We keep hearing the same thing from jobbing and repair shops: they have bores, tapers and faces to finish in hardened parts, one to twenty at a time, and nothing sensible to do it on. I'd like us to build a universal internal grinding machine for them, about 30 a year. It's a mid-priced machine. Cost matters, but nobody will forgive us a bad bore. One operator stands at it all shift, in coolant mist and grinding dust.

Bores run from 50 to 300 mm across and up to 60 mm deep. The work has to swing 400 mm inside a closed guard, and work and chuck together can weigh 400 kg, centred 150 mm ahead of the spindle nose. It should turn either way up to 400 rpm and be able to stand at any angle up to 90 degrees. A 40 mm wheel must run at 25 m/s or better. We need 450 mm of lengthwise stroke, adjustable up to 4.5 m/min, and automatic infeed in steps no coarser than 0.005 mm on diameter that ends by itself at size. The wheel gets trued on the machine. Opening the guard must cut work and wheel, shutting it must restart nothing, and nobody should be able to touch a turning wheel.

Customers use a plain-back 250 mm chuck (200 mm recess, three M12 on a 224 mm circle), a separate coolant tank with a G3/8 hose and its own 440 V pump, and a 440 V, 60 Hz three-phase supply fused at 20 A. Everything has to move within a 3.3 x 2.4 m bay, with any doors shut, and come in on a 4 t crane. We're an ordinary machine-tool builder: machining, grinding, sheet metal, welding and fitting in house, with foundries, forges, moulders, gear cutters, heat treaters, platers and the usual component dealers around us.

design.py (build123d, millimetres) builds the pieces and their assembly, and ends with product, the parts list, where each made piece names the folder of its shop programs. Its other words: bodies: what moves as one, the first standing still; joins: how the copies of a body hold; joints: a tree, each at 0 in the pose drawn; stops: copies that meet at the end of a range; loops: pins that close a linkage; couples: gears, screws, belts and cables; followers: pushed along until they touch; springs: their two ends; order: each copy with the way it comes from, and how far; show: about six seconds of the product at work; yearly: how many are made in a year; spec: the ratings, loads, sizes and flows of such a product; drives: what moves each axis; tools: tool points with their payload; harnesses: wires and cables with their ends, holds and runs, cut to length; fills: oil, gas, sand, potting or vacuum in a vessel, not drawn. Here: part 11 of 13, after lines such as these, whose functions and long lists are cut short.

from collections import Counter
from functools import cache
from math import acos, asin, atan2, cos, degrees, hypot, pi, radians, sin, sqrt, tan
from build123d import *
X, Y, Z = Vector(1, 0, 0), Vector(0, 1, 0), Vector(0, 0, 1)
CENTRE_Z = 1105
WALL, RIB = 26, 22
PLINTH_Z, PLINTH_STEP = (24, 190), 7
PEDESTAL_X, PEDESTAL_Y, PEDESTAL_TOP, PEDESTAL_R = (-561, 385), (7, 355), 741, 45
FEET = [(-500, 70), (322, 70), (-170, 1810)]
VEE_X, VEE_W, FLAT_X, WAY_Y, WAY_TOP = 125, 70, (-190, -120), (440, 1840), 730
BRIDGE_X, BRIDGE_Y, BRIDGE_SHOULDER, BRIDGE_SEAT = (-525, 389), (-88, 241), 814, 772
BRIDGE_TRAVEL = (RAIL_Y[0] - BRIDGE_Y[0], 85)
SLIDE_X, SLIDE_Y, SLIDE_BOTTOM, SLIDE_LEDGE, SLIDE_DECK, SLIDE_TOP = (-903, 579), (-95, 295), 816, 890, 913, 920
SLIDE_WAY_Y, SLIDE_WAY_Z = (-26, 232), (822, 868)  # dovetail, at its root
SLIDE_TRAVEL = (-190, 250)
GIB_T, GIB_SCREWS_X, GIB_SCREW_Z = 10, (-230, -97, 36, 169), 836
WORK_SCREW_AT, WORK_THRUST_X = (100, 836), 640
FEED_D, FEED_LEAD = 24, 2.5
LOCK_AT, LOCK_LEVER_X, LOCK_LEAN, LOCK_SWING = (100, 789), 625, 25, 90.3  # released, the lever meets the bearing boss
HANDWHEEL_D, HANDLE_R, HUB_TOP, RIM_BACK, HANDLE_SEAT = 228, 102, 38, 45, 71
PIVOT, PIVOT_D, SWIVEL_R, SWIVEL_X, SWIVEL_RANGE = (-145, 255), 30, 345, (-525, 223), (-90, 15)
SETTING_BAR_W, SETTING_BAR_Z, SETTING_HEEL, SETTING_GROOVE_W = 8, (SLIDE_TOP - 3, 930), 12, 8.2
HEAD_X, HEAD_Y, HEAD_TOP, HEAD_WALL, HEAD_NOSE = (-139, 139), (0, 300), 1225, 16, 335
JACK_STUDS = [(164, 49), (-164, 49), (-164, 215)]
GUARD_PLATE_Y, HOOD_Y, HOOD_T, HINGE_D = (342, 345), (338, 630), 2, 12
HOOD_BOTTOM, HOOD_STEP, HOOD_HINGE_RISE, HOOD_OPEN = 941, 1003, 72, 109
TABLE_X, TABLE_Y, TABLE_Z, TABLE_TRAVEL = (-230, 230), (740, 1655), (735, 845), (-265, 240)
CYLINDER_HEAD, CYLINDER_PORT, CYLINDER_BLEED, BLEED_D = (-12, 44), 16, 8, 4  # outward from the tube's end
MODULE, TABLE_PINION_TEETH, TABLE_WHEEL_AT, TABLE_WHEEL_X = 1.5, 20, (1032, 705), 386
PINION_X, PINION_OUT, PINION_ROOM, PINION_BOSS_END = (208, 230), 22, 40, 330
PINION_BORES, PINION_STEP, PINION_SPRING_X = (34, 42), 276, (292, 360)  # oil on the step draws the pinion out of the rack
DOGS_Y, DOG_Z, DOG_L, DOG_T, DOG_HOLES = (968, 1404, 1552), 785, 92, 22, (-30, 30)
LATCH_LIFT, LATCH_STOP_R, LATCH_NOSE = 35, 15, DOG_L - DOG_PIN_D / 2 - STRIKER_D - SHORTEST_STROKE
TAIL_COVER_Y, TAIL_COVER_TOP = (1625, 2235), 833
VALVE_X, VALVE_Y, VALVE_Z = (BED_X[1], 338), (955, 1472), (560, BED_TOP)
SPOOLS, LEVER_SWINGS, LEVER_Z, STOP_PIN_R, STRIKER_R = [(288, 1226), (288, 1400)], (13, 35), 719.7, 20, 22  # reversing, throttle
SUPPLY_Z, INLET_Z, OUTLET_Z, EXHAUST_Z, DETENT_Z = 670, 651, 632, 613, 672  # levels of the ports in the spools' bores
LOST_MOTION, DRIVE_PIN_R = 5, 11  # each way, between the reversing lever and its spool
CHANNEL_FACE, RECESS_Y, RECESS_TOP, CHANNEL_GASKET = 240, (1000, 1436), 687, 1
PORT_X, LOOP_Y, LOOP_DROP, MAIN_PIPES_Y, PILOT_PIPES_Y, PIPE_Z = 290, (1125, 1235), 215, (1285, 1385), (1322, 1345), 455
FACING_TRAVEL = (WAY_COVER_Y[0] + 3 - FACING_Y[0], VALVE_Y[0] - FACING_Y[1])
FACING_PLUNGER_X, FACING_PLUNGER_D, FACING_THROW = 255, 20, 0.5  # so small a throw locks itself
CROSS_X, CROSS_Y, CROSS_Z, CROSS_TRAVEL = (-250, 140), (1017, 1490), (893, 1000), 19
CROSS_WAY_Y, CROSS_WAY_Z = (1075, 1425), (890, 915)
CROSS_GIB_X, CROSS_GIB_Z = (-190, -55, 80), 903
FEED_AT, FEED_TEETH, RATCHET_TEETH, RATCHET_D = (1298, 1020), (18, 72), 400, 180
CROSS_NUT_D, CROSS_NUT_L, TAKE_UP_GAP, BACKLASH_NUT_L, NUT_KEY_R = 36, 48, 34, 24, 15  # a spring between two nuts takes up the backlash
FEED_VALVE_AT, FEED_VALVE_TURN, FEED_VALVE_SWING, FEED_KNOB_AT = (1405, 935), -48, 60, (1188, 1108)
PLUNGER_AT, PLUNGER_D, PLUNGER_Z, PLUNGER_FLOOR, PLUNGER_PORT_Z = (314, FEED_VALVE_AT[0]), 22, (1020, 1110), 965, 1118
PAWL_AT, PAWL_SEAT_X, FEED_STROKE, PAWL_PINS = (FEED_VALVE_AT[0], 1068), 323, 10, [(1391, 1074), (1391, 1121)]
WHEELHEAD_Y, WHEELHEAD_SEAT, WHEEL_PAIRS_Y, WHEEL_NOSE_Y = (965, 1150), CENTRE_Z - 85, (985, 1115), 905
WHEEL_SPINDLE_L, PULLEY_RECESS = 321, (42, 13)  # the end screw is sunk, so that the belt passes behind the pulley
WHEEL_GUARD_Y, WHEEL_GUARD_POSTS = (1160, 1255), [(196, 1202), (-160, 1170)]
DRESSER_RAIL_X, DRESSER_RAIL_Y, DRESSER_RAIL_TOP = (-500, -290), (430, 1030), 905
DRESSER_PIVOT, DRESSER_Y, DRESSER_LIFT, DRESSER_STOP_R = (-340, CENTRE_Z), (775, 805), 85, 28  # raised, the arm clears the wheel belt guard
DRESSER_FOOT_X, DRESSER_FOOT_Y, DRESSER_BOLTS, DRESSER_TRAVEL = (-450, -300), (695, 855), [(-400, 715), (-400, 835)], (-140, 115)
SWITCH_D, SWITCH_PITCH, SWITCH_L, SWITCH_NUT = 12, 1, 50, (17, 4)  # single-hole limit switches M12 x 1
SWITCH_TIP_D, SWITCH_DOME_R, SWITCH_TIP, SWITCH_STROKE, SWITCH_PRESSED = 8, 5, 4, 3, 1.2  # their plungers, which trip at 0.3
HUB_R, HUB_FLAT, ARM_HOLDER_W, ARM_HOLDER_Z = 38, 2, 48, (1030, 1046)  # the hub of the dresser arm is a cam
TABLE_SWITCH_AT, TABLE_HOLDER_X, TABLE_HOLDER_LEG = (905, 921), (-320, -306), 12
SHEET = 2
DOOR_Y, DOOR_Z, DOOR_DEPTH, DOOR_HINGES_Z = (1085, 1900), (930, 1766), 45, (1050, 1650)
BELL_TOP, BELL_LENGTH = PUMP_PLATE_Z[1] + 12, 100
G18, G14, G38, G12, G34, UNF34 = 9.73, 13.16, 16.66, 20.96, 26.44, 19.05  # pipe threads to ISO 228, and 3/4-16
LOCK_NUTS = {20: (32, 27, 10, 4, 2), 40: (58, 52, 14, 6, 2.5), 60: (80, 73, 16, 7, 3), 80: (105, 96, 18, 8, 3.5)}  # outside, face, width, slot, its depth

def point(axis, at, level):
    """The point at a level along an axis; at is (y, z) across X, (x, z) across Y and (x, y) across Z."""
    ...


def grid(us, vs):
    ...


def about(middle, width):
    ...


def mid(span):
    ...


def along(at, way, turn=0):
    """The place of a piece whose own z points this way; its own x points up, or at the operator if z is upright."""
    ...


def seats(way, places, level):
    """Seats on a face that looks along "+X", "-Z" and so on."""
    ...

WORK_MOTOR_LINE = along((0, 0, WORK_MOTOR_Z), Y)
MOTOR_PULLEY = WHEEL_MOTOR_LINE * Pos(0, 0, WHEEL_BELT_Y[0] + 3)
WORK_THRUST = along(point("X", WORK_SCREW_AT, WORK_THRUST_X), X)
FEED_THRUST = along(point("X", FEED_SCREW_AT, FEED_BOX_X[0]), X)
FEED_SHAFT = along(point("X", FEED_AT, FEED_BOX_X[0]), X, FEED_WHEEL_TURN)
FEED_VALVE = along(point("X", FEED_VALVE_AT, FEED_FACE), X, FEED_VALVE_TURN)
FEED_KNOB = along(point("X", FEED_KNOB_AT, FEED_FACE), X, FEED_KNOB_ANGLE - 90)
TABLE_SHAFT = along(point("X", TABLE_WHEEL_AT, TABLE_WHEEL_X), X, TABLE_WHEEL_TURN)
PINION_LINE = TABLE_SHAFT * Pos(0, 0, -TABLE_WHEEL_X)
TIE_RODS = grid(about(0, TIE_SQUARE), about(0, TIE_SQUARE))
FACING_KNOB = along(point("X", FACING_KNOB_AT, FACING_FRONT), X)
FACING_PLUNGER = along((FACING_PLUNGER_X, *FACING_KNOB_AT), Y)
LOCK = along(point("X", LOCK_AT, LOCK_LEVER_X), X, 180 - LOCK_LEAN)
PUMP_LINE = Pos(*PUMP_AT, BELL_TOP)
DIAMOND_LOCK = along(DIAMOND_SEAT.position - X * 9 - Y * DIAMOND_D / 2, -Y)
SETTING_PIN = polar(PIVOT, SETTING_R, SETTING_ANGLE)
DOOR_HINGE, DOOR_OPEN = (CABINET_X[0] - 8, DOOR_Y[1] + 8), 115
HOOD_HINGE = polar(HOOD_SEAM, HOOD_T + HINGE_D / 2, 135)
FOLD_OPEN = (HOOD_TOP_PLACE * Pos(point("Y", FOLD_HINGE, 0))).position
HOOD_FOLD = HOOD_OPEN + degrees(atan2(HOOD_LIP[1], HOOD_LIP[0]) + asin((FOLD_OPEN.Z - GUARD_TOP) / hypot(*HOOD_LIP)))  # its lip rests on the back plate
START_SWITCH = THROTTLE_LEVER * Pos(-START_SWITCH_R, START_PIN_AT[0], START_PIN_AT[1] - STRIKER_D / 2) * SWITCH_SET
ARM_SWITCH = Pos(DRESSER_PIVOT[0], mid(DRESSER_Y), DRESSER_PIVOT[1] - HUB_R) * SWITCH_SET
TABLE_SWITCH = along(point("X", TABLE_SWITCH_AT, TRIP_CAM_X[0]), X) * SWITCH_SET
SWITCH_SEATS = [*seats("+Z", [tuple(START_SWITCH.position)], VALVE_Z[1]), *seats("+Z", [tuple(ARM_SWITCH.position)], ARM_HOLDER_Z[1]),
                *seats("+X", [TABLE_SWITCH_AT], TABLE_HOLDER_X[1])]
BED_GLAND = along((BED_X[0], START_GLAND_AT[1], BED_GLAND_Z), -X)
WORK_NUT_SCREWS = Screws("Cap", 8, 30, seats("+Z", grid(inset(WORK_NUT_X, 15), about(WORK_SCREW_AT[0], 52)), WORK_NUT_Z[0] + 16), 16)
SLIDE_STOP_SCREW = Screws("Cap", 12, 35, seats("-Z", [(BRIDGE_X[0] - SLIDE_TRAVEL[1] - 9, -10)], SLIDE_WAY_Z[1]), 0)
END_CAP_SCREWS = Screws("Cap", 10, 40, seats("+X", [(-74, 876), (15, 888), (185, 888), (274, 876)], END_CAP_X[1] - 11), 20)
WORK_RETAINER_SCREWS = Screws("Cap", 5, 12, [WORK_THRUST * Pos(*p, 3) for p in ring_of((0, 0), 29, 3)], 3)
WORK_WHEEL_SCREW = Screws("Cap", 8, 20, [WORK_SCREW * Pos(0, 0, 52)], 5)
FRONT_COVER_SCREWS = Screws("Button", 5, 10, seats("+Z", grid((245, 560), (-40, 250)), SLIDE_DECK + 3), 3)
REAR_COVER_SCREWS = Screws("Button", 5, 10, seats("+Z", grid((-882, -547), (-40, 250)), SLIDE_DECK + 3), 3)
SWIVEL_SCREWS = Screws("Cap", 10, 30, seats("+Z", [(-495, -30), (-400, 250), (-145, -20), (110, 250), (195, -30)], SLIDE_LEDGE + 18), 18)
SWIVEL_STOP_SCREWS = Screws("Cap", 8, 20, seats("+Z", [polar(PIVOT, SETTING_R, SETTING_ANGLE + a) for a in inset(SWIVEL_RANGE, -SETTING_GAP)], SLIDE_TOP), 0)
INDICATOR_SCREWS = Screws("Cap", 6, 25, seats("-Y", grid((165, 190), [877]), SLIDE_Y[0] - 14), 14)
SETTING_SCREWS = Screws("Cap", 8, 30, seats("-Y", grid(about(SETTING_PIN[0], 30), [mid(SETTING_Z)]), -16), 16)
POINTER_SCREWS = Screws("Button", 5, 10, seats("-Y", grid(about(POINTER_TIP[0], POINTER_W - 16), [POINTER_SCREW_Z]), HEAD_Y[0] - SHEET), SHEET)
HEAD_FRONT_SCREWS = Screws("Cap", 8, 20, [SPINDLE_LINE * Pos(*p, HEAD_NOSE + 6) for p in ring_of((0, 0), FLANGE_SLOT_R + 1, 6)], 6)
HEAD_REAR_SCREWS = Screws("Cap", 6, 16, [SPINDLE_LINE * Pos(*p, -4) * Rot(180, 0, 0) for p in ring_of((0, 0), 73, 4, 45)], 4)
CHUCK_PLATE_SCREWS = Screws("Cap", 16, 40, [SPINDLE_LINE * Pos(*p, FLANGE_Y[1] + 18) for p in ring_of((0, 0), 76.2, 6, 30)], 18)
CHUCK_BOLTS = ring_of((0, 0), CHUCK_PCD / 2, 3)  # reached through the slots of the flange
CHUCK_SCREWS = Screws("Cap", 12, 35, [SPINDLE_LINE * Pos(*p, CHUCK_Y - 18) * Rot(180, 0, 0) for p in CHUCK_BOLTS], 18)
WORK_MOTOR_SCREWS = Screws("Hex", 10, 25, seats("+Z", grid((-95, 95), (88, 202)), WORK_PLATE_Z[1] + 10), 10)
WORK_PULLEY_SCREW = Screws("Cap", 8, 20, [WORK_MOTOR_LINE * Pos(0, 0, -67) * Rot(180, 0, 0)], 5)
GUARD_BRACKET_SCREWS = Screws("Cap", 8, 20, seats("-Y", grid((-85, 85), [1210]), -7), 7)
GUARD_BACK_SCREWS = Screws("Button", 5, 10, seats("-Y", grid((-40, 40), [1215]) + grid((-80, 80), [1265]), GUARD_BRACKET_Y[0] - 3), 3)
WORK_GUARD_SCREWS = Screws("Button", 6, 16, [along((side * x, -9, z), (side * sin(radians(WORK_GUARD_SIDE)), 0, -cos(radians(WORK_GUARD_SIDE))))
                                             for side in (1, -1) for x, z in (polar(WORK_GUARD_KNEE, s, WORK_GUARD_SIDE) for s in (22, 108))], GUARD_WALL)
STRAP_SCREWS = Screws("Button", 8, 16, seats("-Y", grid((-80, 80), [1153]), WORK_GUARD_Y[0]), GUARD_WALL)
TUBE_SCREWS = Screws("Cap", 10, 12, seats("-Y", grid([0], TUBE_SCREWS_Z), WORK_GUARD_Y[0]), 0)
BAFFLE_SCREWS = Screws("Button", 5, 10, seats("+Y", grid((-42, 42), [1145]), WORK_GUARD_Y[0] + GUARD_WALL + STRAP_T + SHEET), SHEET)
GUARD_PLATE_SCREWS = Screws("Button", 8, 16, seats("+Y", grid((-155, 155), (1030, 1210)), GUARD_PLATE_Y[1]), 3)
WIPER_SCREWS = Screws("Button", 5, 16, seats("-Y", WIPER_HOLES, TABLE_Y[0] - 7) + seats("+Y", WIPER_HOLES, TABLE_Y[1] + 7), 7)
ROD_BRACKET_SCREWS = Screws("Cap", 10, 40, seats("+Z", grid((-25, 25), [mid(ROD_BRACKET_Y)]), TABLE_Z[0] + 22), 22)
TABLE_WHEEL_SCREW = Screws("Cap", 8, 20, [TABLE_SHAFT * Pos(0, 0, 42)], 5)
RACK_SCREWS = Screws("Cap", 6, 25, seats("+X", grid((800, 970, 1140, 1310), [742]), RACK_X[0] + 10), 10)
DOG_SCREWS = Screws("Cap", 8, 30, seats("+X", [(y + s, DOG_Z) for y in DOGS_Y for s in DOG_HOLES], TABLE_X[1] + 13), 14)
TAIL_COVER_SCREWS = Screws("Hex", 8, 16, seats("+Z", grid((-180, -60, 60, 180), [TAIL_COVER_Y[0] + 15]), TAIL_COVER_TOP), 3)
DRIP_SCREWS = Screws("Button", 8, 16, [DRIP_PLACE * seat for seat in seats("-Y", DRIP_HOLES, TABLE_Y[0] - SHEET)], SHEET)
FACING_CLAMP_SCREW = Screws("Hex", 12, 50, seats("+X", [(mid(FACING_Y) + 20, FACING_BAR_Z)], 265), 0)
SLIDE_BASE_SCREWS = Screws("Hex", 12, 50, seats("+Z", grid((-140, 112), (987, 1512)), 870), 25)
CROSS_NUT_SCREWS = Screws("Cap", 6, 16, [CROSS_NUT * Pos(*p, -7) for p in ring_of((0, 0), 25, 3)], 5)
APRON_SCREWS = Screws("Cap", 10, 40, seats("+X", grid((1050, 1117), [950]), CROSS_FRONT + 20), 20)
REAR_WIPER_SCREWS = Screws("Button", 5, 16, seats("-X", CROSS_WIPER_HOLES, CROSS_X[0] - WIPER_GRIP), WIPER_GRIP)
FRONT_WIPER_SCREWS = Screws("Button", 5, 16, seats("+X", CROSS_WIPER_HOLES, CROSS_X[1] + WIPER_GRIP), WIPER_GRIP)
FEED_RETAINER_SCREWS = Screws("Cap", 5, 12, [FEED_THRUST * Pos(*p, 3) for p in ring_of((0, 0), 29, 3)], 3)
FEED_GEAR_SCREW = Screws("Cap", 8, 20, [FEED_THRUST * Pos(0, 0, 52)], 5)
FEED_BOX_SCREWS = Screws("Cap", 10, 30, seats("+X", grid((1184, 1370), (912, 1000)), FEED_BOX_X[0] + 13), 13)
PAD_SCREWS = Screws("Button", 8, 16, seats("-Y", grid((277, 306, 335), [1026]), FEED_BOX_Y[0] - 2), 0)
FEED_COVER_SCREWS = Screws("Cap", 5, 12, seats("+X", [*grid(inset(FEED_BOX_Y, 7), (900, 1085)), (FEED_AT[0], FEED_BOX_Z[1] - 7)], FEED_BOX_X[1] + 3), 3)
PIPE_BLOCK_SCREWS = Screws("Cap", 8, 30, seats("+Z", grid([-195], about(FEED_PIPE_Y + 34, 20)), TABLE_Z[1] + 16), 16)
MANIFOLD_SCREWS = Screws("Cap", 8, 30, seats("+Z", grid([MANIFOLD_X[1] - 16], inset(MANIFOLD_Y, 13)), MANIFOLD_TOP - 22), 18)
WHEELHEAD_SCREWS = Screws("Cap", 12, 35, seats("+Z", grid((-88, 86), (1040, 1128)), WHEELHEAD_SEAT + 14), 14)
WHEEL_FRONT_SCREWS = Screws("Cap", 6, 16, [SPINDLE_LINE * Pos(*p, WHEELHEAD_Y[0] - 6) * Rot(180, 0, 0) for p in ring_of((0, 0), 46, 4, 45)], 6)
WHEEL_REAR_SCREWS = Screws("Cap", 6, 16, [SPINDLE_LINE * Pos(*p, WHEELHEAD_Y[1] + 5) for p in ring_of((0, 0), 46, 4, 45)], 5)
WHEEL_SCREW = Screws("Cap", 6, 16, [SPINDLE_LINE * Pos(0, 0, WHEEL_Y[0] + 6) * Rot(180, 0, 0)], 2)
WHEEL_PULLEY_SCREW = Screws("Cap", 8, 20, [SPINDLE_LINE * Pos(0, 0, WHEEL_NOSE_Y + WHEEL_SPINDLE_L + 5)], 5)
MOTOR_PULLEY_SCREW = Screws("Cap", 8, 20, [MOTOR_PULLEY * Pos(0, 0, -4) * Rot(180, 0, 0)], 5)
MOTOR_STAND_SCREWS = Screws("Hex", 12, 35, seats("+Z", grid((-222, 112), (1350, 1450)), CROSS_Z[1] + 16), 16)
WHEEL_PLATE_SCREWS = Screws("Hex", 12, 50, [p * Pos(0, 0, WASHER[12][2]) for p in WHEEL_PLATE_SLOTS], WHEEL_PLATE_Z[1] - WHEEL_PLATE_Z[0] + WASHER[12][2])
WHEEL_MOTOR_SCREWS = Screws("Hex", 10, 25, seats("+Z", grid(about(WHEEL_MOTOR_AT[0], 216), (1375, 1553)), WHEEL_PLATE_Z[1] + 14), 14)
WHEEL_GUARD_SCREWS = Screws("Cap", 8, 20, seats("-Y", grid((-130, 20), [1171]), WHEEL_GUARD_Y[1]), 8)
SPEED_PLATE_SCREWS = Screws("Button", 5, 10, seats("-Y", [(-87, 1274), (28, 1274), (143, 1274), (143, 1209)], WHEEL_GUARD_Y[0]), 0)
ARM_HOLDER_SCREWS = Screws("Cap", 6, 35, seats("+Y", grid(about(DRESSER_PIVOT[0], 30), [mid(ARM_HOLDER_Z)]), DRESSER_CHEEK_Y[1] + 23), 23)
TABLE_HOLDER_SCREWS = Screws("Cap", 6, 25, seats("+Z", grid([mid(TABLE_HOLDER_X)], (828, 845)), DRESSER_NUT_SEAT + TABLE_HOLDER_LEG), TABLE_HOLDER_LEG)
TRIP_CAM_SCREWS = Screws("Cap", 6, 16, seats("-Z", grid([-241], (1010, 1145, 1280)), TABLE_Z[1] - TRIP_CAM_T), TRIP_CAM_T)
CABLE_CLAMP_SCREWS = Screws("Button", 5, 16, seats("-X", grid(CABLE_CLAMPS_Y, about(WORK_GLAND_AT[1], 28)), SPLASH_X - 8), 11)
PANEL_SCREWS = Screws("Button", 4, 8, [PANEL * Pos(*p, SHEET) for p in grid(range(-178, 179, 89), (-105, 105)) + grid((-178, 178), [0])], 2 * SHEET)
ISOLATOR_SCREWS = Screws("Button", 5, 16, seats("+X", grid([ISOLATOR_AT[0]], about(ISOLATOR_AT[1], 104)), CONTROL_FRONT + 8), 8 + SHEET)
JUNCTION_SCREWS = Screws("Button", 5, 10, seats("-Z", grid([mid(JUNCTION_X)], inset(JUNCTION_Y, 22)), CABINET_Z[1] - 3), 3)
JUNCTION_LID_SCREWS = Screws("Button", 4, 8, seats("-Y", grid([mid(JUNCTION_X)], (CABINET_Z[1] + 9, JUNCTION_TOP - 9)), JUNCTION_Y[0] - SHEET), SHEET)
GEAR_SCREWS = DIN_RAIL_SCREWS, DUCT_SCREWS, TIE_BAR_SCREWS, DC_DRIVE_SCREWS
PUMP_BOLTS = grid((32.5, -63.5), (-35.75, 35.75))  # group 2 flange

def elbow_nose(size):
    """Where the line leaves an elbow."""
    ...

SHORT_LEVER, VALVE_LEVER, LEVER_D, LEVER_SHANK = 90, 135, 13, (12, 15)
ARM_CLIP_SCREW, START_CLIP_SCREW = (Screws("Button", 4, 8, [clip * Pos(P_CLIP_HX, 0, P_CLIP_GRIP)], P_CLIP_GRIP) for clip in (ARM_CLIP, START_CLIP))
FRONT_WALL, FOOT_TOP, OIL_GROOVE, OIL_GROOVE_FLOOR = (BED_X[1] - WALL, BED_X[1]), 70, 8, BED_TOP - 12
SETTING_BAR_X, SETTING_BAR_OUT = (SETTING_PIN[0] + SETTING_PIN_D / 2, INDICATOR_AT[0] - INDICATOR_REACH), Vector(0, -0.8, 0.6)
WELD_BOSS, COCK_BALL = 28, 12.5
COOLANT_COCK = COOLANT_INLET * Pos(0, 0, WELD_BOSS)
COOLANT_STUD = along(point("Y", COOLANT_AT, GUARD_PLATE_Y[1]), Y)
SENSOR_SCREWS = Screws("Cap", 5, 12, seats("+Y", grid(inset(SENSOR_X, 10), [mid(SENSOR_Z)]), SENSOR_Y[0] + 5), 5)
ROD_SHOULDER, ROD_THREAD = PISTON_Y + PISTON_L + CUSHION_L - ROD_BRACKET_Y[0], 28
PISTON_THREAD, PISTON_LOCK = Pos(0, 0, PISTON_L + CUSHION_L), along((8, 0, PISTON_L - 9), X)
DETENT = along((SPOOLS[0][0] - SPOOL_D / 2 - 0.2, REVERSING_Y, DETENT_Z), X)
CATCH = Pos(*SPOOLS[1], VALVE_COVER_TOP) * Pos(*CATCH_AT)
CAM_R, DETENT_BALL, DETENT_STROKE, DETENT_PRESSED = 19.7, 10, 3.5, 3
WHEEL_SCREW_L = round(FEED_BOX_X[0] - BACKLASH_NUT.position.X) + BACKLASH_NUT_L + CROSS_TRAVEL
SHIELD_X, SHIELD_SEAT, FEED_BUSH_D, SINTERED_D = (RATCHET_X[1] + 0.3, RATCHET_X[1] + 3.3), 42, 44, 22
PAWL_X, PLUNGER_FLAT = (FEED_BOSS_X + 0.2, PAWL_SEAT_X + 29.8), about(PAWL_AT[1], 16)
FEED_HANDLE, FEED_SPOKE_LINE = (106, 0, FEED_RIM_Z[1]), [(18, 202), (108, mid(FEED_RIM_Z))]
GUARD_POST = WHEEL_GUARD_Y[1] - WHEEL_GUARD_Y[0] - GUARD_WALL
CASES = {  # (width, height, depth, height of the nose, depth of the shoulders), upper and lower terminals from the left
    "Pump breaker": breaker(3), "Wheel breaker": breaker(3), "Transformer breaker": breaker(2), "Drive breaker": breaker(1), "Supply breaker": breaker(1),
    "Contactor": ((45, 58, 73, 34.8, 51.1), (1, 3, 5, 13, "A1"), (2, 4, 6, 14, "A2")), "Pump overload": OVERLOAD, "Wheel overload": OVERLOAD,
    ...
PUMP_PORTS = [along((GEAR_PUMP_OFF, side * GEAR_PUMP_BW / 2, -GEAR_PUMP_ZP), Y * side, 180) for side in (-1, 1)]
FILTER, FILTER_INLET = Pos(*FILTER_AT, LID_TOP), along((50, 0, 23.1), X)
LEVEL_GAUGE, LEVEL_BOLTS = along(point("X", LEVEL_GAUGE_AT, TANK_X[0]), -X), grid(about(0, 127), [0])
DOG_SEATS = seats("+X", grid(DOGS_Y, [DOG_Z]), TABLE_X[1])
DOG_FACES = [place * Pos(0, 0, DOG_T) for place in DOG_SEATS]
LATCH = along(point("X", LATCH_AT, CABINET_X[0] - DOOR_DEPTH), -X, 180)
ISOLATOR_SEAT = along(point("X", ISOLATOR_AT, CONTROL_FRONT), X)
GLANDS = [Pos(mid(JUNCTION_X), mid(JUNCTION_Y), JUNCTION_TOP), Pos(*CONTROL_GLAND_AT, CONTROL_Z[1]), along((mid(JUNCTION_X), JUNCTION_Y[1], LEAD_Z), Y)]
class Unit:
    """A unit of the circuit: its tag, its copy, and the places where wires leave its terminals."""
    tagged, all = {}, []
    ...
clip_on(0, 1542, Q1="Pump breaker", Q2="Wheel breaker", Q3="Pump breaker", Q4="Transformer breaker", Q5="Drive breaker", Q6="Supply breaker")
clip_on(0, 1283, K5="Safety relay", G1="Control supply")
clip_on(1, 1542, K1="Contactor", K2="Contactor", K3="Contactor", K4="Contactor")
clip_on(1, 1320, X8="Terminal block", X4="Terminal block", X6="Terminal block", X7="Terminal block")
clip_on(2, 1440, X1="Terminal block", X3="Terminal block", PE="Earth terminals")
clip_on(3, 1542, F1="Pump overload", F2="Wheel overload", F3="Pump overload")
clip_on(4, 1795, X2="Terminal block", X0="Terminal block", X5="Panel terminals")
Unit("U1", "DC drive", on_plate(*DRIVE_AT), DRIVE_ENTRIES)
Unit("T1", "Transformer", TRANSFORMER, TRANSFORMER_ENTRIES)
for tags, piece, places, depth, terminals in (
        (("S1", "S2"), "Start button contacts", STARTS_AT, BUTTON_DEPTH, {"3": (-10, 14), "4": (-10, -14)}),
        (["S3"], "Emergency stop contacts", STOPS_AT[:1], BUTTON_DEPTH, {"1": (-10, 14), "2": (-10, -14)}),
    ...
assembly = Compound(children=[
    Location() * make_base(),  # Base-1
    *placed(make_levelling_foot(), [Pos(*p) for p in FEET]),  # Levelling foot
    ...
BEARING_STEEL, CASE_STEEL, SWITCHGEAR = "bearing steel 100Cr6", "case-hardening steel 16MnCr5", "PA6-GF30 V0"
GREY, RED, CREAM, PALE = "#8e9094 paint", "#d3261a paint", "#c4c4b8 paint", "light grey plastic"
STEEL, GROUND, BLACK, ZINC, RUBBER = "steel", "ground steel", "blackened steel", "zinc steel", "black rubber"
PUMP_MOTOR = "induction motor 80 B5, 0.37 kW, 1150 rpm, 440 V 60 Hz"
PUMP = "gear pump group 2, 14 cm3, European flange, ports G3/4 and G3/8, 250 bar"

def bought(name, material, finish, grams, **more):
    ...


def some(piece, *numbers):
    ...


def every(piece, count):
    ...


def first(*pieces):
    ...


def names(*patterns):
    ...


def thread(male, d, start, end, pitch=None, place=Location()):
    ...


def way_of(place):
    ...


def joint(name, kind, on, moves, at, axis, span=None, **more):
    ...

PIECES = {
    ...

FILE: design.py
    "Contactor": bought("contactor 3-pole 12 A, 1 NO, coil 24 V DC 3 W", SWITCHGEAR, PALE, 130),
    "Pump overload": bought("thermal overload relay 3-pole, 0.7 to 1.1 A, rail mounted", SWITCHGEAR, "dark grey plastic", 150),
    "Wheel overload": bought("thermal overload relay 3-pole, 5.5 to 8 A, rail mounted", SWITCHGEAR, "dark grey plastic", 150),
    "Safety relay": bought("safety relay 24 V, two channels, 2 NO", SWITCHGEAR, "yellow plastic", 193),
    "Control supply": bought("rail power supply 24 V 5 A 120 W", SWITCHGEAR, PALE, 432),
    "Terminal block": bought("rail terminal block, 4 ways, 4 mm2 32 A", SWITCHGEAR, "grey plastic", 35),
    "Panel terminals": bought("rail terminal block, 14 ways, 4 mm2 32 A", SWITCHGEAR, "grey plastic", 122),
    "Earth terminals": bought("rail earth terminal block, 9 bridged ways, 4 mm2", SWITCHGEAR, "#9ab52a plastic", 110),
    "End clamp": bought("end clamp for a top-hat rail 35", "pa66", "grey plastic", 9),
    "DC drive": bought("reversing DC drive, 230 V in, 180 V 8 A out, with creep speed and brake", "aluminium", PALE, 3200),
    "Transformer": bought("control transformer 440 V to 230 V, 2500 VA, shrouded terminals", "steel", "dark grey paint", 25000),
    "Pump motor": bought(PUMP_MOTOR, "aluminium", GREY, 9600),
    "Pump motor shaft": bought(PUMP_MOTOR, "steel", STEEL, 400),
    "Bell housing": bought("bell housing 200 x 100, IEC 80 B5 to pump group 2", "aluminium", "aluminium", 1300),
    "Coupling": bought("jaw coupling 24, 55 x 78, bores 19 and taper 1:8, 60 N m", "steel", STEEL, 1100),
    "Pump": bought(PUMP, "aluminium", "aluminium", 2453),
    "Pump shaft": bought(PUMP, "steel", STEEL, 105),
}
THREADS = {
    "Base": [*[thread(False, 24, PLINTH_Z[0], FOOT_TOP, place=Pos(*p)) for p in FEET], thread(False, 16, -WALL, 0, 1.5, BED_GLAND)],
    "Work slide": [thread(False, 10, -40, 0, place=p) for p in seats("-Y", grid(GIB_SCREWS_X, [GIB_SCREW_Z]), SLIDE_Y[0] - 3)],
    "Wheel slide": [thread(False, 10, -40, 0, place=p) for p in seats("+Y", grid(CROSS_GIB_X, [CROSS_GIB_Z]), CROSS_Y[1])],
    "Workhead": [thread(False, 12, HEAD_TOP - 22, HEAD_TOP, place=Pos(*p)) for p in JACK_STUDS],
    "Work spindle": [thread(True, 60, -60, -45, 2), thread(True, 80, 6, 22, 2)],
    "Levelling foot": [thread(True, 24, 28, 65)],
    "Bridge T-bolt": [thread(True, 16, 10, 58)],
    "Clamp T-bolt": [thread(True, 12, 10, 49)],
    "Work nut": [thread(False, FEED_D, 315, 385, FEED_LEAD, along(point("X", WORK_SCREW_AT, 0), X))],
    "Work screw": [thread(True, FEED_D, -590, -66, FEED_LEAD), thread(True, 20, -5, 10, 1), thread(False, 8, 30, 47)],
    "Wheel nut": [thread(False, FEED_D, -CROSS_NUT_L, 0, FEED_LEAD)],
    "Backlash nut": [thread(False, FEED_D, -BACKLASH_NUT_L, 0, FEED_LEAD)],
    "Wheel screw": [thread(True, FEED_D, -WHEEL_SCREW_L, -47, FEED_LEAD), thread(True, 20, -5, 10, 1), thread(False, 8, 30, 47)],
    "End cap": [thread(False, 20, -30.9, -15, 1.5, LOCK)],
    "Lock screw": [thread(True, 20, -30, -10, 1.5)],
    "Handwheel": [thread(False, 10, -15, 0, place=Pos(HANDLE_R, 0, HANDLE_SEAT))],
    "Feed handwheel": [thread(False, 10, -14, 0, place=Pos(FEED_HANDLE))],
    **{piece: [thread(True, 10, -13, -3)] for piece in ("Handle", "Feed handle")},
    **{f"Lock nut M{d}": [thread(False, d, 0, LOCK_NUTS[d][2], pitch)] for d, pitch in ((20, 1), (40, 1.5), (60, 2), (80, 2))},
    "Chuck body": [thread(False, 12, 0, 22, place=Pos(*p)) for p in CHUCK_BOLTS],
    "Work motor shaft": [thread(False, 8, -62, -45)],
    "Wheel motor shaft": [thread(False, 8, 1, 18)],
    "Piston rod": [thread(True, 16, 18, 44), thread(True, 16, ROD_SHOULDER - ROD_THREAD, ROD_SHOULDER - 4)],
    **{piece: [thread(True, 10, length + 3, length + 16)] for piece, length in (("Valve lever", VALVE_LEVER), ("Short lever", SHORT_LEVER))},
    "Ball knob": [thread(False, 10, 0, 18)],
    "Star knob": [thread(False, 8, 0, 15)],
    "Hose loop": [thread(True, G38, 0, 12, place=Pos(0, y - LOOP_Y[0], 0)) for y in LOOP_Y],
    **{piece: [thread(True, d, -12, 0)] for piece, d in (("Main fitting", G38), ("Small fitting", G14), ("Cylinder stud", G38), ("Hose stud", G38), ("Filter stud", G12),
                                                         ("Drain elbow", G12), ("Bulkhead elbow", G14), ("Pressure gauge", G14))},
    **{piece: [thread(True, d, -8, 0)] for piece, d in (("Way oil elbow", G18), ("Taper plug", G18), ("Drain plug", G38), ("Restrictor", 6), ("Feed jet", 6))},
    "Coolant hose": [thread(True, G38, -12, 0, place=COOLANT_STUD)],
    "Suction elbow": [thread(True, G34, -12, 0), thread(True, G34, -12, 0, place=elbow_nose(G34))],
    "Strainer": [thread(False, G34, -12, 0)],
    "Pump": [thread(False, d, -14, 0, place=place) for d, place in zip((G34, G38), PUMP_PORTS)],
    "Return filter": [thread(False, G12, -14, 0, place=FILTER_INLET)],
    "Relief valve": [thread(True, UNF34, -13, -3)],
    "Level gauge": [thread(True, 10, -21, 0, place=Pos(*p)) for p in LEVEL_BOLTS],
    "Coolant cock": [thread(True, G38, -9, 0), thread(False, G38, 24.5, 34)],
    "Detent": [thread(True, 16, -24, 0)],
    "Oil nipple": [thread(True, 8, -5.5, 0)],
    "Weld boss": [thread(False, G38, 0, WELD_BOSS)],
    "Piston": [thread(False, 16, -ROD_THREAD - 3, 0, place=PISTON_THREAD), thread(False, 6, 0, 16, place=PISTON_LOCK)],
    "Cylinder head": [thread(False, 8, -18, 0, place=place) for place in seats("-Z", TIE_RODS, CYLINDER_HEAD[0])],
    "Pinion bush": [thread(True, 48, PINION_SPRING_X[0] + PINION_OUT, PINION_BOSS_END - 3, 1.5)],
    "Valve box": [thread(False, 48, PINION_BOSS_END - 17, PINION_BOSS_END, 1.5, PINION_LINE), thread(False, SWITCH_D, RECESS_TOP - VALVE_Z[1], 0, SWITCH_PITCH, SWITCH_SEATS[0])],
    "Oil cup": [thread(True, 8, -8, 0)],
    "Hose nipple": [thread(True, 10, -8, 0)],
    "Feed shaft": [thread(True, 12, 222, 238)],
    "Feed hub knob": [thread(False, 12, 220, 241)],
    "Pawl screw": [thread(True, 10, -16, -3)],
    "Plunger plug": [thread(True, G34, -12, 0)],
    "Wheel spindle": [thread(False, 16, 18, 44), thread(True, 40, 234, 253, 1.5), thread(False, 8, WHEEL_SPINDLE_L - 17, WHEEL_SPINDLE_L)],
    "Quill": [thread(True, 16, -40, -21)],
    "Guard post": [thread(True, 8, -8, -2), thread(True, 8, GUARD_POST + 3, GUARD_POST + 19)],
    "Wheel guard plate": [thread(False, 8, -8, 0, place=p) for p in seats("-Y", WHEEL_GUARD_POSTS, WHEEL_GUARD_Y[1])],
    "Dresser stand": [thread(False, 16, -32, 0, place=along(point("Y", DRESSER_PIVOT, DRESSER_Y[0]), Y))],
    "Dresser pin": [thread(True, 16, -26, -4)],
    "Dresser arm": [thread(False, 6, 0, 10, place=DIAMOND_LOCK)],
    "Speed control": [thread(False, 6, -SHEET - 8, -SHEET, place=Pos(*p)) for p in grid(about(0, 136), about(0, 140))],
    "Junction box": [*[thread(False, 20, -4, 0, 1.5, gland) for gland in GLANDS[::2]], *[thread(False, 5, -9, -3, place=seat) for seat in JUNCTION_SCREWS.seats],
                     *[thread(False, 4, -10, -2, place=seat) for seat in JUNCTION_LID_SCREWS.seats]],
    "Clip stud": [thread(True, 4, 2, 12)],
    "Earth stud": [thread(True, 6, 2, 16)],
    **{piece: [thread(True, d, -8, 0, 1.5)] for piece, d in (("Gland", 20), ("Motor gland", 20), ("Coolant outlet", 20), ("Cord gland", 16), ("Latch body", 22))},
    **{piece: [thread(False, d, -SHEET - 4, -SHEET, 1.5)] for piece, d in (("Gland nut", 20), ("Cord gland nut", 16), ("Latch nut", 22))},
    "Limit switch": [thread(True, SWITCH_D, -40, 0, SWITCH_PITCH)],
    "Switch nut": [thread(False, SWITCH_D, 0, SWITCH_NUT[1], SWITCH_PITCH)],
    **{piece: [thread(False, SWITCH_D, start - end, 0, SWITCH_PITCH, seat)] for piece, seat, (start, end) in zip(
        ("Arm switch holder", "Table switch holder"), SWITCH_SEATS[1:], (ARM_HOLDER_Z, TABLE_HOLDER_X))},
    "Eye bolt": [thread(True, 12, -20.5, 0)],
    "Bell housing": [thread(False, 8, -BELL_LENGTH, 15 - BELL_LENGTH, place=Pos(*p)) for p in PUMP_BOLTS],
}
OPERATORS = {"Selector": 3, "Start button": 2, "Stop button": 1}
for head, nut in [*[(head, f"{head} nut") for head in OPERATORS], ("Pilot lamp", "Pilot lamp holder"), ("Emergency stop", "Emergency stop contacts")]:
    THREADS[head], THREADS[nut] = [thread(True, 22, -14, -SHEET, 1.5)], [thread(False, 22, -6.8, -SHEET, 1.5)]
for piece, threads in THREADS.items():
    PIECES[piece]["threads"] = threads

BODIES = {
    "frame": ["Base-1"],
    "bridge": [*first("Bridge", "Work nut"), *every("Bridge T-bolt", 4), *every("Washer M16", 4), *every("Nut M16", 4), *names(WORK_NUT_SCREWS)],
    "work slide": [*first("Work slide", "Work gib", "End cap", "Front slide cover", "Rear slide cover", "Swivel plate", "Pivot pin", "Indicator bracket",
                   "Dial indicator", "Set screw M6x12", "Retainer"), *every("Oil nipple", 2), *some("Dowel", 9, 10),
                   *every("Gib screw", 4), *every("Nut M10", 4), *every("Outer ring 7204", 2), *names(SLIDE_STOP_SCREW,
                   END_CAP_SCREWS, WORK_RETAINER_SCREWS, FRONT_COVER_SCREWS, REAR_COVER_SCREWS, SWIVEL_SCREWS, SWIVEL_STOP_SCREWS, INDICATOR_SCREWS)],
    "work screw": [*first("Work screw", "Brake disc", "Lock nut M20", "Handwheel", "Handle", "Key 5", "End washer"), *every("Inner ring 7204", 2),
                   *names(WORK_WHEEL_SCREW)],
    "slide lock": [*first("Lock screw", "Lock lever")],
    "table": [*first("Table", "Rack", "Piston rod", "Rod bracket", "Tail cover", "Drip tray", "Slide base", "Feed box", "Feed cover", "Feed bush", "Sintered bush",
              "Plunger plug", "Anchor pin", "Feed spring", "Pawl spring", "Face seal", "Pipe block", "Hose nipple"), *some("Taper plug", 6, 7, 8, 9),
              *some("Outer ring 7204", 3, 4), "Retainer-2", "Nut M16-5", "Set screw M6x12-2", *some("Dowel", 3, 4, 5, 6), *every("Cover dowel", 2),
              *first("Piston", "Piston seal", "Way oil elbow"), *every("Restrictor", 6), *every("Taper plug", 3),
              *every("Table wiper", 2), *every("Wiper plate", 2), *every("Feed elbow", 2), "Trip cam-1", *names(WIPER_SCREWS, DRIP_SCREWS, TRIP_CAM_SCREWS),
              *some("Small fitting", 3, 4), *every("Feed pipe", 2), *every("Oil cup", 3), *names(ROD_BRACKET_SCREWS, RACK_SCREWS, TAIL_COVER_SCREWS,
              SLIDE_BASE_SCREWS, FEED_RETAINER_SCREWS, FEED_BOX_SCREWS, FEED_COVER_SCREWS, PIPE_BLOCK_SCREWS, PAD_SCREWS)],
    "wheel screw": [*first("Wheel screw", "Feed gear"), *some("Inner ring 7204", 3, 4), "Lock nut M20-2", "Key 5-3", "End washer-3", *names(FEED_GEAR_SCREW)],
    "table pinion": [*first("Table pinion", "Journal seal", "Pinion seal"), "Handwheel-2", "Handle-2", "Key 5-2", "End washer-2", *names(TABLE_WHEEL_SCREW)],
    "feed shaft": [*first("Feed shaft", "Feed handwheel", "Feed hub knob", "Feed handle"), "Key 6-4"],
    "feed sleeve": [*first("Feed sleeve", "Ratchet", "Feed dial"), *some("Key 6", 2, 3)],
    "work rotor": [*first("Work motor shaft", "Key 6", "Work motor pulley"), "End washer-4", *names(WORK_PULLEY_SCREW)],
    "workhead": [*first("Workhead", "Setting block", "Setting pin", "Name plate", "Notice plate", "Head front cap", "Head rear cap", "Work belt", "Work motor",
                 "Work motor plate", "Guard bracket", "Work belt guard", "Tube strap", "Guard baffle", "Guard plate", "Guard wall", "Weld boss", "Coolant cock",
                 "Coolant hose", "Index pointer", "Sensor pad", "Hood sensor", "Front seal", "Rear seal", "Guard back"),
                 *names(SENSOR_SCREWS, GUARD_BACK_SCREWS, BAFFLE_SCREWS, POINTER_SCREWS), *every("Clamp T-bolt", 2), "Cord gland-3", "Cord gland nut-3",
                 *every("Clip stud", 4), *every("P-clip", 4), *every("Clip nut", 4),
                 *every("Washer M12", 2), *every("Nut M12", 2), *every("Outer ring 7020", 2), *every("Outer ring 7016", 2), *every("Jack stud", 3),
                 *some("Nut M12", 5, 6, 7, 8, 9, 10), *every("Guard brace", 2), *every("Hood hinge pin", 2), *names(SETTING_SCREWS,
                 HEAD_FRONT_SCREWS, HEAD_REAR_SCREWS, WORK_MOTOR_SCREWS, GUARD_BRACKET_SCREWS, WORK_GUARD_SCREWS, STRAP_SCREWS, TUBE_SCREWS, GUARD_PLATE_SCREWS)],
    "work spindle": [*first("Work spindle", "Work spacer", "Lock nut M80", "Lock nut M60", "Key 20", "Work pulley", "Chuck plate", "Chuck body", "Workpiece"),
                     *every("Inner ring 7020", 2), *every("Inner ring 7016", 2), *every("Chuck jaw", 3),
                     *names(CHUCK_PLATE_SCREWS, CHUCK_SCREWS)],
    "hood": [*first("Hood top"), *every("Hood rib", 3), *some("Hood hinge pin", 3, 4), *every("Hood hinge socket", 2)],
    "hood front": [*first("Hood front", "Hood end", "Hood rim", "Hood plate", "Hood handle"), *some("Hood hinge socket", 3, 4)],
    "reversing lever": [*first("Reversing stem", "Stem seal", "Lever block", "Striker pin", "Valve lever", "Ball knob"), *some("Stop pin", 1, 5)],
    "reversing spool": [*first("Reversing spool")],
    "detent": [*first("Detent ball")],
    "latch dog": [*first("Latch dog", "Latch pin", "Dog nut"), "Stop pin-4", *DOG_SCREWS.names[:2]],
    "dog latch": [*first("Dog latch")],
    **{f"dog {n}": [f"Dog-{n}", f"Dog pin-{n}", f"Dog nut-{n + 1}", *DOG_SCREWS.names[2 * n:2 * n + 2]] for n in (1, 2)},
    "facing stop": [*first("Facing stop", "Keeper pin"), *names(FACING_CLAMP_SCREW)],
    "facing knob": [*first("Facing knob"), "Stop pin-6"],
    "facing plunger": [*first("Facing plunger")],
    "coolant cock": [*first("Cock handle")],
    "throttle lever": [*first("Throttle spool", "Throttle catch"), "Striker pin-2", "Stem seal-2", "Lever block-2", "Valve lever-2", "Ball knob-2", "Stop pin-2"],
    "throttle catch": first("Catch ball"),
    "start switch": ["Switch plunger-3"],
    "arm switch": ["Switch plunger-1"],
    "table switch": ["Switch plunger-2"],
    "setting bar": first("Setting bar"),
    "feed valve": [*first("Short lever", "Feed valve", "Circlip"), "Cover dowel-3", *every("Feed seal", 2), "Ball knob-3"],
    "feed knob": ["Feed knob-1", "Stop pin-7", "Circlip-2", "Feed seal-3"],
    "pawl shield": ["Pawl shield-1"],
    "pawl": first("Feed pawl", "Pawl pin"),
    "dresser stand": [*first("Dresser stand", "Dresser pin"), *every("Disc spring", 2), *[f"{piece}-{n}" for piece in ("Clamp T-bolt", "Washer M12", "Nut M12") for n in (3, 4)],
                      *first("Arm switch holder", "Table switch holder"), *every("Limit switch", 2), *some("Switch nut", 2, 3), "P-clip-7",
                      *names(ARM_HOLDER_SCREWS, TABLE_HOLDER_SCREWS, ARM_CLIP_SCREW)],
    "dresser": [*first("Dresser arm", "Diamond"), "Short lever-2", "Ball knob-4", "Stop pin-3", "Set screw M6x12-3"],
    "wheel slide": [*first("Wheel slide", "Wheel gib", "Slide apron", "Wheel nut", "Way oil manifold", "Wheelhead", "Rating plate", "Outer spacer",
                    "Wheel front cap", "Wheel rear cap", "Wheel belt", "Wheel motor", "Motor stand", "Wheel motor plate", "Wheel guard plate", "Wheel belt guard"),
                    *first("Pulley shroud", "Shroud end", "Backlash nut", "Backlash spring"), "Keeper pin-2", "Oil nipple-3",  # the nut floats by the thread's play
                    "Face seal-2", *some("Washer M12", 5, 6, 7, 8), *some("Taper plug", 10, 11, 12), *some("Restrictor", 7, 8, 9, 10), *some("Dowel", 7, 8),
                    *some("Gib screw", 5, 6, 7), *some("Nut M10", 5, 6, 7), "Hose nipple-2", *every("Outer ring 7008", 4), *every("Guard post", 2),
                    *every("Slide wiper", 2), *every("Slide wiper plate", 2), "Rating plate-2", *names(REAR_WIPER_SCREWS, FRONT_WIPER_SCREWS),
                    *every("Star knob", 2), *names(CROSS_NUT_SCREWS, APRON_SCREWS, WHEELHEAD_SCREWS, WHEEL_FRONT_SCREWS, WHEEL_REAR_SCREWS, MOTOR_STAND_SCREWS,
                    WHEEL_PLATE_SCREWS, WHEEL_MOTOR_SCREWS, WHEEL_GUARD_SCREWS, SPEED_PLATE_SCREWS, MANIFOLD_SCREWS)],
    "feed plunger": [*first("Feed plunger", "Pawl screw"), *every("Plunger seal", 2)],
    "wheel spindle": [*first("Wheel spindle", "Inner spacer", "Lock nut M40", "Quill", "Grinding wheel", "Wheel washer", "Key 8", "Wheel pulley",
                      "Wide end washer"), "Key 8-3", *every("Inner ring 7008", 4), *every("Slinger", 2), *names(WHEEL_SCREW, WHEEL_PULLEY_SCREW)],
    "wheel rotor": [*first("Wheel motor shaft", "Wheel motor pulley"), "Key 8-2", "Wide end washer-2", *names(MOTOR_PULLEY_SCREW)],
    "lamp arm": [*first("Lamp arm")],
    "lamp head": [*first("Lamp head")],
    "door": [*first("Cabinet door", "Door seal", "Latch body", "Latch nut"), *every("Door hinge socket", 2), "Earth stud-4", "Earth washer-4", "Earth nut-4"],
    "latch": [*first("Latch handle", "Latch cam")],
    "selector 1": [*first("Selector knob")],
    "selector 2": ["Selector knob-2"],
    "selector 3": ["Selector knob-3"],
    "start 1": [*first("Start button knob")],
    "start 2": ["Start button knob-2"],
    "stop 1": first("Emergency stop knob"),
    "stop 2": first("Stop button knob"),
    "speed dial": [*first("Speed spindle", "Speed dial")],
    "isolator": [*first("Isolator handle")],
    "pump rotor": [*first("Pump motor shaft", "Coupling", "Pump shaft")],
}
RAIL_COPIES = every("DIN rail", 3) + every("Short DIN rail", 2)
DUCT_COPIES, LID_COPIES = (every("Duct" + part, 3) + every("Short duct" + part, 3) + first("Riser duct" + part) for part in ("", " lid"))
WELDS = {
    "Guard plate-1": [*first("Guard wall", "Weld boss", "Sensor pad"), *every("Guard brace", 2), *some("Clip stud", 1, 2)],
    "Guard wall-1": some("Hood hinge pin", 1, 2) + some("Clip stud", 3, 4),
    "Splash guard-1": some("Clip stud", 5, 6),
    "Way cover-1": ["Gauge rest-1"],
    "Cabinet stand-1": every("Stand gusset", 2),
    "Hood top-1": some("Hood hinge socket", 1, 2) + some("Hood hinge pin", 3, 4) + every("Hood rib", 3),
    "Hood front-1": first("Hood end", "Hood rim", "Hood handle") + some("Hood hinge socket", 3, 4),
    "Pulley shroud-1": first("Wheel guard plate", "Shroud end"),
    "Cabinet shell-1": first("Cabinet floor", "Cabinet roof", "Cabinet back", "Control box") + every("Plate post", 4) + ["Earth stud-3"],
    "Cabinet floor-1": every("Earth stud", 2),
    "Cabinet back-1": every("Door hinge pin", 2) + every("Door collar", 2),
    "Cabinet door-1": every("Door hinge socket", 2) + ["Earth stud-4"],
    "Control box-1": first("Control floor", "Control roof"),
    "Tank shell-1": [*every("Tank end", 2), *first("Tank back", "Tank lid"), "Weld boss-2"],
    "Tank back-1": [*every("Tank end", 2), "Tank lid-1"],
    "Tank lid-1": every("Tank end", 2),
}
GEAR_NUTS = every("Clinch nut M5", len(names(CABLE_CLAMP_SCREWS, ISOLATOR_SCREWS, *GEAR_SCREWS)))[6:]
CLINCHED = {"Splash guard-1": every("Clinch nut M5", 4) + every("Clinch nut M6", 2), "Gear plate-1": GEAR_NUTS,
            "Control box-1": some("Clinch nut M5", 5, 6) + every("Clinch nut M4", len(PANEL_SCREWS.seats))}

JOINS = [
    *[[other, piece, "weld"] for piece, others in WELDS.items() for other in others],
    *[[a, b, "press"] for a, b in [("Pivot pin-1", "Swivel plate-1"), ("Setting pin-1", "Setting block-1"), ("Speed spindle-1", "Speed dial-1"),
                                   ("Reversing stem-1", "Lever block-1"), ("Throttle spool-1", "Lever block-2"), ("Striker pin-1", "Lever block-1"),
                                   ("Latch pin-1", "Latch dog-1"), ("Lever stop-1", "Stop block-1"), *zip(every("Dog pin", 2), every("Dog", 2)),
                                   ("Lock lever-1", "Lock screw-1"), *zip(every("Valve lever", 2), every("Lever block", 2)),
                                   *zip(every("Short lever", 2), first("Feed valve", "Dresser arm")),
                                   *zip(every("Stop pin", 4), [*every("Lever block", 2), *first("Dresser arm", "Latch dog")]),
                                   *zip(some("Stop pin", 5, 6, 7), first("Reversing stem", "Facing knob", "Feed knob")),
                                   *zip(every("Dowel", 10), [seat for seat in first("Base", "Table", "Slide base", "Wheel slide", "Work slide") for _ in range(2)]),
                                   *zip(every("Cover dowel", 2), 2 * first("Feed box")), ("Throttle catch-1", "Lever block-2"), ("Striker pin-2", "Lever block-2"),
                                   *zip(every("Keeper pin", 2), first("Facing stop", "Wheel slide")),
                                   *zip(first("Front seal", "Rear seal", "Sintered bush", "Anchor pin", "Feed bush", "Pawl pin") + ["Cover dowel-3"],
                                        first("Head front cap", "Head rear cap", "Feed box", "Feed box", "Feed cover", "Feed pawl", "Feed valve")),
                                   *[(nut, sheet) for sheet, nuts in CLINCHED.items() for nut in nuts]]],
    *[[pipe, fitting, "crimp"] for pipe, fitting in [  # a union nut closes a cutting ring on each pipe, and can be undone
        *zip(2 * every("Main pipe", 2), every("Main fitting", 2) + every("Hose union", 2)),
        *zip(2 * every("Pilot pipe", 2), every("Small fitting", 2) + every("Pilot union", 2)),
        *zip(2 * every("Feed pipe", 2), some("Small fitting", 3, 4) + every("Feed elbow", 2)),
        *zip(first("Delivery pipe", "Delivery pipe", "Dump pipe"), some("Main fitting", 3, 4, 5))]],
    ["Name plate-1", "Workhead-1", "glue"], ["Notice plate-1", "Workhead-1", "glue"], ["Rating plate-1", "Wheelhead-1", "glue"],
    ["Name plate-2", "Base-1", "glue"], ["Type plate-1", "Base-1", "glue"], ["Hood plate-1", "Hood front-1", "glue"], ["Rating plate-2", "Wheel belt guard-1", "glue"],
    ["Door seal-1", "Cabinet door-1", "glue"], ["Tie mount-1", "Control roof-1", "glue"],
    *[[a, b, "snap"] for a, b in [*zip(every("Selector contacts", 3), every("Selector", 3)), *zip(LID_COPIES, DUCT_COPIES)]],
    *[[unit.copy, RAIL_COPIES[unit.rail], "snap"] for unit in Unit.all if unit.piece in CASES],
]

PINION_RATIO = -360 / (pi * MODULE * TABLE_PINION_TEETH)  # degrees for each millimetre of the table
DOG_GAPS = [b - a - DOG_L for a, b in zip(DOGS_Y, DOGS_Y[1:])] + [TAIL_COVER_Y[0] - DOGS_Y[2] - DOG_HOLES[1] - DOG_SCREWS.d / 2]
FULL_STROKE = {"dog 1": DOG_GAPS[1] + DOG_GAPS[2], "dog 2": DOG_GAPS[2], "dog latch": LATCH_LIFT}  # the dogs are set back as far as they go
JOINTS = [
    joint("table", "slide", "frame", "table", (0, mid(TABLE_Y), WAY_TOP), Y, TABLE_TRAVEL, after={"dresser": DRESSER_LIFT, **FULL_STROKE}),
    joint("dog 1", "slide", "table", "dog 1", DOG_SEATS[1].position, Y, (-DOG_GAPS[0], FULL_STROKE["dog 1"]), holds_by=["Dog nut-2", "Table-1"],
          after={"dog 2": DOG_GAPS[2], "dog latch": LATCH_LIFT, "table": TABLE_TRAVEL[1]}),
    joint("dog 2", "slide", "table", "dog 2", DOG_SEATS[2].position, Y, (-DOG_GAPS[1], DOG_GAPS[2]), holds_by=["Dog nut-3", "Table-1"]),
    joint("latch dog", "slide", "table", "latch dog", DOG_SEATS[0].position, Y, (TABLE_Y[0] - DOGS_Y[0] - DOG_L / 2, DOG_GAPS[0]), holds_by=first("Dog nut", "Table"),
          after={"dog latch": LATCH_LIFT}, comes_out=True),
    joint("dog latch", "hinge", "latch dog", "dog latch", DOG_FACES[0].position, X, (0, LATCH_LIFT), holds_by="hand"),
    joint("table handwheel", "turn-slide", "frame", "table pinion", TABLE_SHAFT.position, X, {"slide": (0, PINION_OUT), "turn": sorted(PINION_RATIO * s for s in TABLE_TRAVEL)}),
    joint("wheel slide", "slide", "table", "wheel slide", (0, mid(CROSS_WAY_Y), CROSS_WAY_Z[1]), X, about(0, 2 * CROSS_TRAVEL)),
    joint("wheel feed", "hinge", "table", "feed shaft", FEED_SHAFT.position, X, about(0, 2 * CROSS_TRAVEL * 360 / FEED_LEAD * FEED_TEETH[1] / FEED_TEETH[0])),
    joint("size setting", "hinge", "feed shaft", "feed sleeve", FEED_SHAFT.position, X, holds_by=first("Feed handwheel", "Feed dial")),
    joint("wheel screw", "hinge", "table", "wheel screw", FEED_THRUST.position, X),
    joint("feed stroke", "slide", "table", "feed plunger", (*PLUNGER_AT, PAWL_AT[1]), -Z, (0, FEED_STROKE)),
    joint("pawl", "hinge", "feed plunger", "pawl", point("X", PAWL_AT, mid(PAWL_X)), X, (-4, 2)),
    joint("feed knob", "hinge", "table", "feed knob", FEED_KNOB.position, X, holds_by=["Feed seal-3", "Feed cover-1"]),
    joint("pawl shield", "hinge", "table", "pawl shield", point("X", FEED_AT, mid(SHIELD_X)), X, (-2.3, 2.3)),
    joint("feed valve", "hinge", "table", "feed valve", FEED_VALVE.position, X, (-FEED_VALVE_SWING, 0), holds_by=first("Feed seal", "Feed box")),
    joint("wheel spindle", "hinge", "wheel slide", "wheel spindle", (0, mid(WHEELHEAD_Y), CENTRE_Z), Y),
    joint("wheel motor", "hinge", "wheel slide", "wheel rotor", MOTOR_PULLEY.position, Y),
    joint("bridge", "slide", "frame", "bridge", (0, mid(BRIDGE_Y), PEDESTAL_TOP), Y, BRIDGE_TRAVEL, holds_by=first("Bridge T-bolt", "Base")),
    joint("work slide", "slide", "bridge", "work slide", (0, mid(SLIDE_Y), SLIDE_WAY_Z[1]), X, SLIDE_TRAVEL),
    joint("work feed", "hinge", "work slide", "work screw", WORK_THRUST.position, X, [360 * s / FEED_LEAD for s in SLIDE_TRAVEL],
          after={"slide lock": -LOCK_SWING}, holds_by=first("Lock screw", "Brake disc")),
    joint("slide lock", "screw", "work slide", "slide lock", LOCK.position, X, (-LOCK_SWING, 0), pitch=1.5),
    joint("swivel", "hinge", "work slide", "workhead", (*PIVOT, SLIDE_TOP), Z, SWIVEL_RANGE, holds_by=first("Clamp T-bolt", "Swivel plate")),
    joint("setting bar", "slide", "work slide", "setting bar", (mid(SETTING_BAR_X), SETTING_PIN[1], SETTING_BAR_Z[0]), SETTING_BAR_OUT, (0, 150), loose=True),
    joint("work spindle", "hinge", "workhead", "work spindle", (0, mid(HEAD_Y), CENTRE_Z), Y),
    joint("work motor", "hinge", "workhead", "work rotor", WORK_MOTOR_LINE.position, Y),
    joint("hood", "hinge", "workhead", "hood", point("Y", HOOD_HINGE, mid(HOOD_Y)), Y, (0, HOOD_OPEN), after={"hood front": HOOD_FOLD}, holds_by="hand"),
    joint("hood front", "hinge", "hood", "hood front", FOLD_OPEN + Y * mid(HOOD_Y), -Y, (0, HOOD_FOLD + 45), holds_by="hand"),
    joint("dresser stand", "slide", "frame", "dresser stand", (*DRESSER_BOLTS[0], DRESSER_RAIL_TOP), Y, DRESSER_TRAVEL, after={"dresser": DRESSER_LIFT},
          holds_by=["Clamp T-bolt-3", "Dresser rail-1"]),
    joint("dresser", "hinge", "dresser stand", "dresser", point("Y", DRESSER_PIVOT, mid(DRESSER_Y)), -Y, (0, DRESSER_LIFT), holds_by=first("Disc spring", "Dresser arm")),
    joint("reversing lever", "hinge", "frame", "reversing lever", (*SPOOLS[0], LEVER_Z), Z, about(0, 2 * LEVER_SWINGS[0])),
    joint("reversing spool", "hinge", "frame", "reversing spool", (*SPOOLS[0], OUTLET_Z), Z, about(0, 2 * (LEVER_SWINGS[0] - LOST_MOTION) + 1)),
    joint("detent", "slide", "frame", "detent", DETENT.position, X, (DETENT_PRESSED - DETENT_STROKE, DETENT_PRESSED)),
    joint("throttle lever", "hinge", "frame", "throttle lever", (*SPOOLS[1], LEVER_Z), Z, about(0, 2 * LEVER_SWINGS[1]), holds_by=["Wave washer-1", "Lever block-2"]),
    joint("throttle catch", "slide", "throttle lever", "throttle catch", CATCH.position, -Z, (-1.4, 0.4)),
    *[joint(name, "slide", on, name, place.position, way_of(place), (pressed - SWITCH_STROKE, pressed)) for name, on, place, pressed in (
        ("start switch", "frame", START_SWITCH, SWITCH_PRESSED), ("arm switch", "dresser stand", ARM_SWITCH, SWITCH_PRESSED), ("table switch", "dresser stand", TABLE_SWITCH, 0))],
    joint("facing stop", "slide", "frame", "facing stop", FACING_CLAMP_SCREW.seats[0].position, Y, FACING_TRAVEL, after={"table": 100},
          holds_by=[*FACING_CLAMP_SCREW.names, "Facing bar-1"]),
    joint("facing knob", "hinge", "facing stop", "facing knob", FACING_KNOB.position, X),
    joint("facing plunger", "slide", "facing stop", "facing plunger", FACING_PLUNGER.position, Y, about(0, 2 * FACING_THROW)),
    joint("coolant cock", "hinge", "workhead", "coolant cock", (COOLANT_COCK * Pos(0, 0, COCK_BALL)).position, -Z, (0, 90)),
    joint("oil pump", "hinge", "frame", "pump rotor", PUMP_LINE.position, Z),
    joint("door", "hinge", "frame", "door", (*DOOR_HINGE, mid(DOOR_Z)), -Z, (0, DOOR_OPEN), after={"latch": 90}, lifts_off=True),
    joint("latch", "hinge", "door", "latch", LATCH.position, -X, (0, 90)),
    joint("isolator", "hinge", "frame", "isolator", ISOLATOR_SEAT.position, X, (0, 90), holds_by=first("Isolator", "Isolator handle")),
